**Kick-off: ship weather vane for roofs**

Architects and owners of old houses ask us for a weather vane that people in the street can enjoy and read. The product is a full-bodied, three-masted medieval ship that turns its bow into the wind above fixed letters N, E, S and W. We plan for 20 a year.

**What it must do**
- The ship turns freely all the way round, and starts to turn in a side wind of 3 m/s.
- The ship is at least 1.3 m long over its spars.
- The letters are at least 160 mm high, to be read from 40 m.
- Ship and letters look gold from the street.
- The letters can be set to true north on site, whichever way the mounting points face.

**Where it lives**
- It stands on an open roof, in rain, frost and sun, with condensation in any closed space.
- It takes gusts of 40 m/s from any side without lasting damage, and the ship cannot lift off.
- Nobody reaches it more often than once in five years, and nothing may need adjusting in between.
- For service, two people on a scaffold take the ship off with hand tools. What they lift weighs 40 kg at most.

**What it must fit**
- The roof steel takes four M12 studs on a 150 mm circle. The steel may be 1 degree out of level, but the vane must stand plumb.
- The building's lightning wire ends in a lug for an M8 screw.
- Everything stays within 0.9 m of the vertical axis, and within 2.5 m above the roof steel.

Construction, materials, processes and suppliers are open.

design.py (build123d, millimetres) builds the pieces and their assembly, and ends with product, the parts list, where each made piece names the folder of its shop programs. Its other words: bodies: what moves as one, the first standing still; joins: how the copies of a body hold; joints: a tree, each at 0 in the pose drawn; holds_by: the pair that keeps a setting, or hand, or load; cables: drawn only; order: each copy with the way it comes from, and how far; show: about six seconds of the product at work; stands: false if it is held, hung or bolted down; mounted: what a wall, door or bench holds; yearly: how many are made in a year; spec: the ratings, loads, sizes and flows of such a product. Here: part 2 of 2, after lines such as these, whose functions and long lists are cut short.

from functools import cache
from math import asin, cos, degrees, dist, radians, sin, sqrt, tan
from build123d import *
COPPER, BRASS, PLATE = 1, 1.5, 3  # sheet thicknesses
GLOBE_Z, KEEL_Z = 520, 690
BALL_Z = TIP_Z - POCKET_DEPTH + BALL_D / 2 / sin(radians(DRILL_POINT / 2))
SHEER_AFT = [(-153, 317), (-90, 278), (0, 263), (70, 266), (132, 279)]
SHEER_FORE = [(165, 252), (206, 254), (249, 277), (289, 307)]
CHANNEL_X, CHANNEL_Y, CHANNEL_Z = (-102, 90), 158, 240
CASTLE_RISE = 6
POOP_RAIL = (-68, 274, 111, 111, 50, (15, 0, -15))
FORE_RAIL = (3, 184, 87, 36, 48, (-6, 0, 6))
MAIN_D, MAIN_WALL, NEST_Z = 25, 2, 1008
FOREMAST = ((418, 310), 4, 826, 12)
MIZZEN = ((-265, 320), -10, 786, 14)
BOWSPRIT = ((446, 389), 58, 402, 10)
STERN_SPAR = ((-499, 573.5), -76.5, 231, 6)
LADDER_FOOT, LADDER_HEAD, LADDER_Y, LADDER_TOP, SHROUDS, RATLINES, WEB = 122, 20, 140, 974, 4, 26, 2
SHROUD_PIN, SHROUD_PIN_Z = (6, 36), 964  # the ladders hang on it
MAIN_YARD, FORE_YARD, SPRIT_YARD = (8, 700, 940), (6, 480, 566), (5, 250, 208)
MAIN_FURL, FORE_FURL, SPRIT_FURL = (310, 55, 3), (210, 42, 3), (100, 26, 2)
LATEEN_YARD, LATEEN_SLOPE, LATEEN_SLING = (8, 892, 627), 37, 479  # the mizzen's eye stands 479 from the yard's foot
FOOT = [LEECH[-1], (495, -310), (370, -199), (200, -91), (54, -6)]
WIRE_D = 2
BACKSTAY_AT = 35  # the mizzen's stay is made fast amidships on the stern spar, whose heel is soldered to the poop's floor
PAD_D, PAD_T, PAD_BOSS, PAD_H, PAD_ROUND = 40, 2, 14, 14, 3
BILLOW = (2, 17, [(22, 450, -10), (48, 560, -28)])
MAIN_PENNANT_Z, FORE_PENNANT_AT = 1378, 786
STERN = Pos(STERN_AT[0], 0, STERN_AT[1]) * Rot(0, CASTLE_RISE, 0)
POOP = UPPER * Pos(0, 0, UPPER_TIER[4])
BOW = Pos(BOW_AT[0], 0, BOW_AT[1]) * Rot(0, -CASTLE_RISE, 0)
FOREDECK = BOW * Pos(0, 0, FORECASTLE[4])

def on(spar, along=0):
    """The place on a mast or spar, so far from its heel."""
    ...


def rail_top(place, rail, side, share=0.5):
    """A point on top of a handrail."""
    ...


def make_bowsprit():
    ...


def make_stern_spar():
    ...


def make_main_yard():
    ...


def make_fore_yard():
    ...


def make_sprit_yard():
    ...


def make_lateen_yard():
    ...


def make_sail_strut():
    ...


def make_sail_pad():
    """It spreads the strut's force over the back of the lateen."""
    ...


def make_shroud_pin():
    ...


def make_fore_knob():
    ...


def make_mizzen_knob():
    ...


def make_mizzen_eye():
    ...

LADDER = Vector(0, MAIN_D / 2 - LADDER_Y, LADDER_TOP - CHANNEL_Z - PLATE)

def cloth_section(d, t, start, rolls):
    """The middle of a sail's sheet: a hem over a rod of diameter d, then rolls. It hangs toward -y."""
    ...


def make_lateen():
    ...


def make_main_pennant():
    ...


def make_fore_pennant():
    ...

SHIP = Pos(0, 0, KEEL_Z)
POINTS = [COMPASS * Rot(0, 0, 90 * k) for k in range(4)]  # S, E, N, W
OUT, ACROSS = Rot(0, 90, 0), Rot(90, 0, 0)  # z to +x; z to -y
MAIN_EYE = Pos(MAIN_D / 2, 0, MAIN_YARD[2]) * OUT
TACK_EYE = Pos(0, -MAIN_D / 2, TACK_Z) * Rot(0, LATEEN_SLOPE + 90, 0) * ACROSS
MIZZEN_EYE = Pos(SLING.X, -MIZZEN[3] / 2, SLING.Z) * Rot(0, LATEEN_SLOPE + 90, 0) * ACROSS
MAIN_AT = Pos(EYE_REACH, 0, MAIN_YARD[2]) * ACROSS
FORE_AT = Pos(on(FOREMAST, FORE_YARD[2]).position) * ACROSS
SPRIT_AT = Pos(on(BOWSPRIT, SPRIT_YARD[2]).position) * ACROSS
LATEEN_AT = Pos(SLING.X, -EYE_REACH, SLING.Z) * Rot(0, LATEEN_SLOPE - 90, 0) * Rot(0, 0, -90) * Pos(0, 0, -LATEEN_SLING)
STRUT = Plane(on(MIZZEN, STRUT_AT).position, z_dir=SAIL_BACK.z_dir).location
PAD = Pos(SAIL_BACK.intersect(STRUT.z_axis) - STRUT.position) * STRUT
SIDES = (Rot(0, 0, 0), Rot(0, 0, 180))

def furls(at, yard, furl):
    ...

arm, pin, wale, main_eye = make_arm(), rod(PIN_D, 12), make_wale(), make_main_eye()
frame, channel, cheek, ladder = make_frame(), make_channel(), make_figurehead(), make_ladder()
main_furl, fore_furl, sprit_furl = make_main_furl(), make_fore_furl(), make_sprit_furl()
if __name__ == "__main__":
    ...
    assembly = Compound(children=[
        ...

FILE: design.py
        SHIP * on(FOREMAST, FOREMAST[2]) * make_fore_knob(),  # Fore knob-1
        SHIP * on(MIZZEN, MIZZEN[2]) * make_mizzen_knob(),  # Mizzen knob-1
        SHIP * on(BOWSPRIT) * make_bowsprit(),  # Bowsprit-1
        SHIP * on(STERN_SPAR) * make_stern_spar(),  # Stern spar-1

        *[SHIP * at * main_eye for at in (MAIN_EYE, TACK_EYE)],  # Main eye
        SHIP * MIZZEN_EYE * make_mizzen_eye(),  # Mizzen eye-1
        SHIP * MAIN_AT * Pos(0, 0, -MAIN_YARD[1] / 2) * make_main_yard(),  # Main yard-1
        SHIP * FORE_AT * Pos(0, 0, -FORE_YARD[1] / 2) * make_fore_yard(),  # Fore yard-1
        SHIP * SPRIT_AT * Pos(0, 0, -SPRIT_YARD[1] / 2) * make_sprit_yard(),  # Sprit yard-1
        SHIP * LATEEN_AT * make_lateen_yard(),  # Lateen yard-1
        SHIP * LATEEN_AT * make_lateen(),  # Lateen sail-1
        SHIP * PAD * make_sail_pad(),  # Sail pad-1
        SHIP * PAD * Pos(0, 0, PAD_T) * make_sail_strut(),  # Sail strut-1
        *[at * main_furl for at in furls(MAIN_AT, MAIN_YARD, MAIN_FURL)],  # Furled mainsail
        *[at * fore_furl for at in furls(FORE_AT, FORE_YARD, FORE_FURL)],  # Furled foresail
        *[at * sprit_furl for at in furls(SPRIT_AT, SPRIT_YARD, SPRIT_FURL)],  # Furled spritsail
        SHIP * Pos(0, 0, MAIN_PENNANT_Z) * Rot(0, 0, -90) * make_main_pennant(),  # Main pennant-1
        SHIP * on(FOREMAST, FORE_PENNANT_AT) * Rot(0, 0, -90) * make_fore_pennant(),  # Fore pennant-1
        SHIP * Pos(0, SHROUD_PIN[1] / 2, SHROUD_PIN_Z) * ACROSS * make_shroud_pin(),  # Shroud pin-1
        *[SHIP * side * Plane((0, LADDER_Y, CHANNEL_Z + PLATE), (-1, 0, 0), LADDER.cross(Vector(1, 0, 0))).location * ladder for side in SIDES],  # Shroud ladder
    ])


# ---------------------------------------------------------------- the product

MADE = {
    ("copper", "gold"): ["Port side", "Starboard side", "Deck", "Lower tier", "Upper tier", "Forecastle", "Crows nest", "Furled mainsail",
                         "Furled foresail", "Furled spritsail", "Lower globe", "Upper globe"],
    ("brass C260", "gold"): ["Stem plate", "Stern plate", "Transom", "Channel", "Figurehead", "Poop rail", "Fore rail", "Wale", "Lantern", "Shroud ladder",
                             "Mainmast", "Topmast", "Shroud pin", "Bowsprit", "Stern spar", "Main yard", "Fore yard", "Sprit yard", "Lateen yard",
                             "Lateen sail", "Main pennant", "Fore pennant", "Letter N", "Letter E", "Letter S", "Letter W"],
    ("brass C260", "brass"): ["Pivot tube", "Frame"],
    ("brass C360", "gold"): ["Mast cap", "Main knob", "Fore knob", "Mizzen knob", "Main eye", "Mizzen eye", "Sail pad"],
    ("brass C360", "brass"): ["Counterweight", "Trim weight"],
    ("phosphor bronze", "gold"): ["Foremast", "Mizzen", "Sail strut"],  # hard drawn
    ("phosphor bronze", "bronze"): ["Top plug"],
    ("phosphor bronze", "dark grey paint"): ["Hub", "Guide sleeve"],
    ("stainless steel 316", "dark grey paint"): ["Spindle"],
    ("stainless steel 316", "black paint"): ["Arm"],
    ("stainless steel 316", "stainless steel"): ["Flange", "Socket"],
    ("stainless steel 420", "stainless steel"): ["Thrust pad"],
}
BOUGHT = {"Anchor bolt": "ROD M12x100", "Anchor nut": "ISO4032 M12", "Washer": "ISO7089 M12", "Earth screw": "ISO4017 M8x12", "Earth washer": "ISO7089 M8",
          "Collar screw": "ISO4026 M6x8", "Arm screw": "ISO4026 M6x10", "Keeper screw": "ISO10642 M6x14",  # these three go in with threadlocker
          "Trim nut": "ISO4032 M6", "Letter pin": "ISO2338 3x12"}
PIECES = {name: {"folder": name.lower().replace(" ", "_"), "material": material, "finish": finish} for (material, finish), names in MADE.items() for name in names}
PIECES |= {name: {"bought": size, "material": "stainless steel 316", "finish": "stainless steel"} for name, size in BOUGHT.items()}
PIECES |= {name: {"bought": size, "material": "brass", "finish": "brass"}  # locked and sealed by solder at their heads
           for name, size in (("Weight bolt", "ISO4017 M6x12"), ("Trim stud", "ISO4017 M6x70"))}
PIECES["Ball"] = {"bought": "BALL 20", "material": "stainless steel 420", "finish": "stainless steel"}  # a hardened bearing ball
LETTERS = ["Letter S-1", "Letter E-1", "Letter N-1", "Letter W-1"]


def copies(name, count=2):
    return [f"{name}-{k + 1}" for k in range(count)]


# Plug, sleeve, keel plates, frames, the heels of foremast and mizzen, and the letters are silver-brazed by torch. The rest is
# soft-soldered afterwards, which leaves masts and sails hard. One word stands for both kinds
SOLDERED = {
    "Pivot tube-1": ["Guide sleeve-1", "Top plug-1", "Stem plate-1", "Stern plate-1", *copies("Frame"), "Deck-1", "Port side-1", "Starboard side-1"],
    "Stem plate-1": ["Foremast-1", "Bowsprit-1", "Forecastle-1", "Port side-1", "Starboard side-1", *copies("Figurehead")],
    "Stern plate-1": ["Mizzen-1", "Transom-1", "Port side-1", "Starboard side-1"],
    "Deck-1": ["Stem plate-1", "Stern plate-1", *copies("Frame"), *copies("Trim stud"), "Lower tier-1", "Forecastle-1"],
    "Port side-1": ["Frame-1", "Deck-1", "Transom-1", "Channel-1", "Lower tier-1", "Forecastle-1"],
    "Starboard side-1": ["Frame-2", "Deck-1", "Transom-1", "Channel-2", "Lower tier-1", "Forecastle-1"],
    "Upper tier-1": ["Lower tier-1", "Poop rail-1", *copies("Wale", 4)],
    "Poop rail-1": ["Lantern-1", "Stern spar-1", "Mizzen-1"],
    "Forecastle-1": ["Foremast-1", "Bowsprit-1", "Fore rail-1", *copies("Weight bolt")],
    "Mainmast-1": ["Top plug-1", "Mast cap-1", *copies("Main eye"), "Shroud pin-1"],
    "Shroud pin-1": copies("Shroud ladder"),
    "Mast cap-1": ["Crows nest-1", "Topmast-1"],
    "Topmast-1": ["Main pennant-1", "Main knob-1"],
    "Foremast-1": ["Fore rail-1", "Fore yard-1", "Fore pennant-1", "Fore knob-1"],
    "Mizzen-1": ["Lower tier-1", "Upper tier-1", "Mizzen eye-1", "Sail strut-1", "Mizzen knob-1"],
    "Main yard-1": ["Main eye-1", *copies("Furled mainsail")],
    "Fore yard-1": copies("Furled foresail"),
    "Sprit yard-1": ["Bowsprit-1", *copies("Furled spritsail")],
    "Lateen yard-1": ["Main eye-2", "Mizzen eye-1", "Lateen sail-1"],
    "Sail pad-1": ["Lateen sail-1", "Sail strut-1"],
    "Channel-1": ["Shroud ladder-1"],
    "Channel-2": ["Shroud ladder-2"],
    "Lower globe-1": ["Hub-1", "Upper globe-1"],
    **{f"Arm-{k + 1}": [name, f"Letter pin-{k + 1}"] for k, name in enumerate(LETTERS)},
}


def put(names, way, travel):
    """A step of assembly; way: a direction."""
    way = way.z_axis.direction if isinstance(way, Location) else Vector(way)
    return {"put": [names] if isinstance(names, str) else names, "from": list(way), "travel": travel}


ABOVE, BELOW, AHEAD, ASTERN, PORT, STARBOARD = (0, 0, 1), (0, 0, -1), (1, 0, 0), (-1, 0, 0), (0, 1, 0), (0, -1, 0)
SHIP_STEPS = [
    {"put": ["Pivot tube-1"]}, put("Guide sleeve-1", BELOW, 40), put("Top plug-1", ABOVE, 40),
    put("Stem plate-1", AHEAD, 30), put("Stern plate-1", ASTERN, 30), put("Frame-1", PORT, 30), put("Frame-2", STARBOARD, 30),
    put("Foremast-1", on(FOREMAST), 150), put("Mizzen-1", on(MIZZEN), 150), put("Transom-1", ABOVE, 200),
    {"group": "deck", "steps": [{"put": ["Deck-1"]}, put(copies("Trim stud"), BELOW, 80)]}, put("@deck", ABOVE, 200),
    put("Mainmast-1", ABOVE, 60), put("Port side-1", PORT, 160), put("Starboard side-1", STARBOARD, 160),
    put(["Channel-1", "Figurehead-1"], PORT, 30), put(["Channel-2", "Figurehead-2"], STARBOARD, 30),
    *[put(name, on(MIZZEN), 800) for name in ("Lower tier-1", "Upper tier-1", "Poop rail-1")],
    put(["Wale-1", "Wale-2"], PORT, 30), put(["Wale-3", "Wale-4"], STARBOARD, 30), put("Stern spar-1", on(STERN_SPAR), 100), put("Lantern-1", Rot(0, CASTLE_RISE - POOP_RAIL[5][0], 0), 30),
    {"group": "ballast", "steps": [{"put": ["Forecastle-1"]}, put("Counterweight-1", BOW, 80), put(copies("Weight bolt"), BOW * Rot(180, 0, 0), 20)]},
    put("@ballast", on(FOREMAST), 820), put("Bowsprit-1", on(BOWSPRIT), 150), put("Fore rail-1", on(FOREMAST), 760),
    put("Mast cap-1", ABOVE, 40), put("Topmast-1", ABOVE, 60), put("Crows nest-1", ABOVE, 500),
    put("Main eye-1", AHEAD, 30), put(["Main eye-2", "Mizzen eye-1"], STARBOARD, 30), put("Lateen yard-1", LATEEN_AT, 600),
    {"group": "lateen", "steps": [{"put": ["Lateen sail-1"]}, put("Sail pad-1", PAD, 20)]},
    {"put": ["@lateen"], "path": [list((LATEEN_AT * Rot(0, 0, BILLOW[1])).y_axis.direction * 7), [0, -40, 0]]},
    put("Sail strut-1", STRUT, 80), put("Main yard-1", PORT, 400), put("Fore yard-1", PORT, 300), put("Sprit yard-1", PORT, 160),
    put(["Furled mainsail-1", "Furled foresail-1", "Furled spritsail-1"], STARBOARD, 360), put(["Furled mainsail-2", "Furled foresail-2", "Furled spritsail-2"], PORT, 360),
    put("Main pennant-1", ABOVE, 180), put("Fore pennant-1", on(FOREMAST), 100),
    put("Main knob-1", ABOVE, 20), put("Fore knob-1", on(FOREMAST), 20), put("Mizzen knob-1", on(MIZZEN), 20),
    put("Shroud pin-1", PORT, 40), put("Shroud ladder-1", PORT, 40), put("Shroud ladder-2", STARBOARD, 40),
    put("Thrust pad-1", BELOW, 340), {"put": ["Trim weight-1"], "path": [[0, 0, 75], [-110, 0, 0], [0, -250, 0]]}, put(copies("Trim nut"), ABOVE, 20),
]
COMPASS_STEPS = [{"put": ["Hub-1"]}, put("Lower globe-1", BELOW, 200), put("Upper globe-1", ABOVE, 40)]
for k, (point, name) in enumerate(zip(POINTS, LETTERS), 1):
    COMPASS_STEPS += [{"group": f"point {k}", "steps": [{"put": [f"Arm-{k}"]}, put(name, point * OUT, 40), put(f"Letter pin-{k}", point * ACROSS, 20)]},
                      put(f"@point {k}", point * OUT, 120), put(f"Arm screw-{k}", BELOW, 140)]
TURNING = [name for step in SHIP_STEPS for part in step.get("steps", [step]) for name in part["put"] if name[0] != "@"] + copies("Keeper screw")


def beside(place, d, way, along=0):
    """Where a wire lies on a mast or spar of diameter d, on the side toward way."""
    axis, way = place.z_axis.direction, Vector(way)
    return place.position + axis * along + (way - axis * way.dot(axis)).normalized() * (d + WIRE_D) / 2

def rigging():
    """Stays and braces of bronze wire, wrapped and soldered at both ends."""
    sprit, spar, masthead = on(BOWSPRIT, BOWSPRIT[2] - 14), on(STERN_SPAR, STERN_SPAR[2] - 12), Pos(0, 0, NEST_Z - 30)
    sprit_top, lift = beside(sprit, BOWSPRIT[3], ABOVE), Vector(0, 0, WIRE_D / 2)
    clew = cloth_section(LATEEN_YARD[0], *BILLOW).edges().sort_by(Axis.Y)[0] @ 0
    lines = [(beside(on(FOREMAST, 700), FOREMAST[3], AHEAD), sprit_top),
             (beside(masthead, MAIN_D, AHEAD), rail_top(FOREDECK, FORE_RAIL, 0) + lift),
             (beside(masthead, MAIN_D, ASTERN), rail_top(POOP, POOP_RAIL, 2) + lift),
             (sprit_top, rail_top(FOREDECK, FORE_RAIL, 2) + lift),
             (beside(sprit, BOWSPRIT[3], BELOW), beside(SPRIT_AT, SPRIT_YARD[0], ABOVE, 6 - SPRIT_YARD[1] / 2)),
             (beside(on(MIZZEN, MIZZEN[2] - 16), MIZZEN[3], ASTERN), beside(on(STERN_SPAR, BACKSTAY_AT), STERN_SPAR[3], ABOVE)),
             ((LATEEN_AT * Pos(clew.X, FOOT[0][1], FOOT[0][0])).position, beside(spar, STERN_SPAR[3], ABOVE)),
             (beside(spar, STERN_SPAR[3], BELOW), (STERN * Pos(-18, 0, 46)).position)]
    for way, side, share, (x, z) in ((1, 3, 0.02, SHEER_AFT[-1]), (-1, 1, 0.98, SHEER_FORE[0])):
        corner = rail_top(POOP, POOP_RAIL, side, share) + lift
        lines += [(beside(FORE_AT, FORE_YARD[0], ASTERN, way * (FORE_YARD[1] / 2 - 8)), Vector(x, -way * 123, z) + lift),
                  (beside(MAIN_AT, MAIN_YARD[0], ASTERN, way * (MAIN_YARD[1] / 2 - 8)), corner),
                  (beside(LATEEN_AT, LATEEN_YARD[0], BELOW, 42), (POOP * Pos(POOP_RAIL[1] + 4, -way * POOP_RAIL[2], 3)).position)]
    return [{"d": WIRE_D, "finish": "bronze", "through": [["ship", list(end + SHIP.position), list((b - a).normalized())] for end in (a, b)]} for a, b in lines]


product = {
    "name": "Ship weather vane",
    "yearly": 20,
    "pieces": PIECES,
    "bodies": {"post": ["Flange-1"], "ship": TURNING},
    "joins": [["Socket-1", "Flange-1", "weld"], ["Spindle-1", "Socket-1", "weld"],  # 8 mm TIG fillets all round, which keep the rain out
              ["Thrust pad-1", "Top plug-1", "glue"], *[[a, b, "solder"] for a, others in SOLDERED.items() for b in others]],
    # The wind turns the balanced ship on the ball, between two guides that are greased when it is set on. After LIFT the keeper screws meet the ring
    "joints": [{"name": "heading", "type": "hinge", "on": "post", "moves": "ship", "at": [0, 0, BALL_Z], "axis": [0, 0, 1], "holds_by": "load"}],
    "cables": rigging(),
    "order": [
        {"put": copies("Anchor bolt", 4)}, put(copies("Anchor nut", 4), ABOVE, 60), put(copies("Washer", 4), ABOVE, 60),
        {"group": "post", "steps": [{"put": ["Flange-1"]}, put("Socket-1", ABOVE, 30), put("Spindle-1", ABOVE, 100)]}, put("@post", ABOVE, 60),
        put([*copies("Washer", 8)[4:], "Earth washer-1"], ABOVE, 40), put([*copies("Anchor nut", 8)[4:], "Earth screw-1"], ABOVE, 40),
        {"group": "compass", "steps": COMPASS_STEPS}, put("@compass", ABOVE, 620),
        put("Collar screw-1", POINTS[0] * OUT, 20), put("Collar screw-2", POINTS[1] * OUT, 20), put("Ball-1", ABOVE, 30),
        {"group": "ship", "steps": SHIP_STEPS}, put("@ship", ABOVE, 340), put("Keeper screw-1", STARBOARD, 30), put("Keeper screw-2", PORT, 30),
    ],
    "show": [{"move": {"heading": 55}, "seconds": 1.5}, {"move": {"heading": -30}, "seconds": 1.5}, {"move": {"heading": 360}, "seconds": 3.5}],
    "stands": False,
    "mounted": copies("Anchor bolt", 4),  # set in the roof's structure
    "spec": {"size": [1500, None, None], "mates": [["Flange-1", "PCD 150"]],
             # A broadside gust of 45 m/s presses 1,500 Pa all over hull, castles and lateen; each sum stands at one point
             "loads": [{"on": "Starboard side-1", "newtons": 500, "way": [0, 1, 0], "at": [-50, -130, KEEL_Z + 220]},
                       {"on": "Lateen sail-1", "newtons": 210, "way": [0, 1, 0], "at": [-470, -50, KEEL_Z + 840]}]},
}
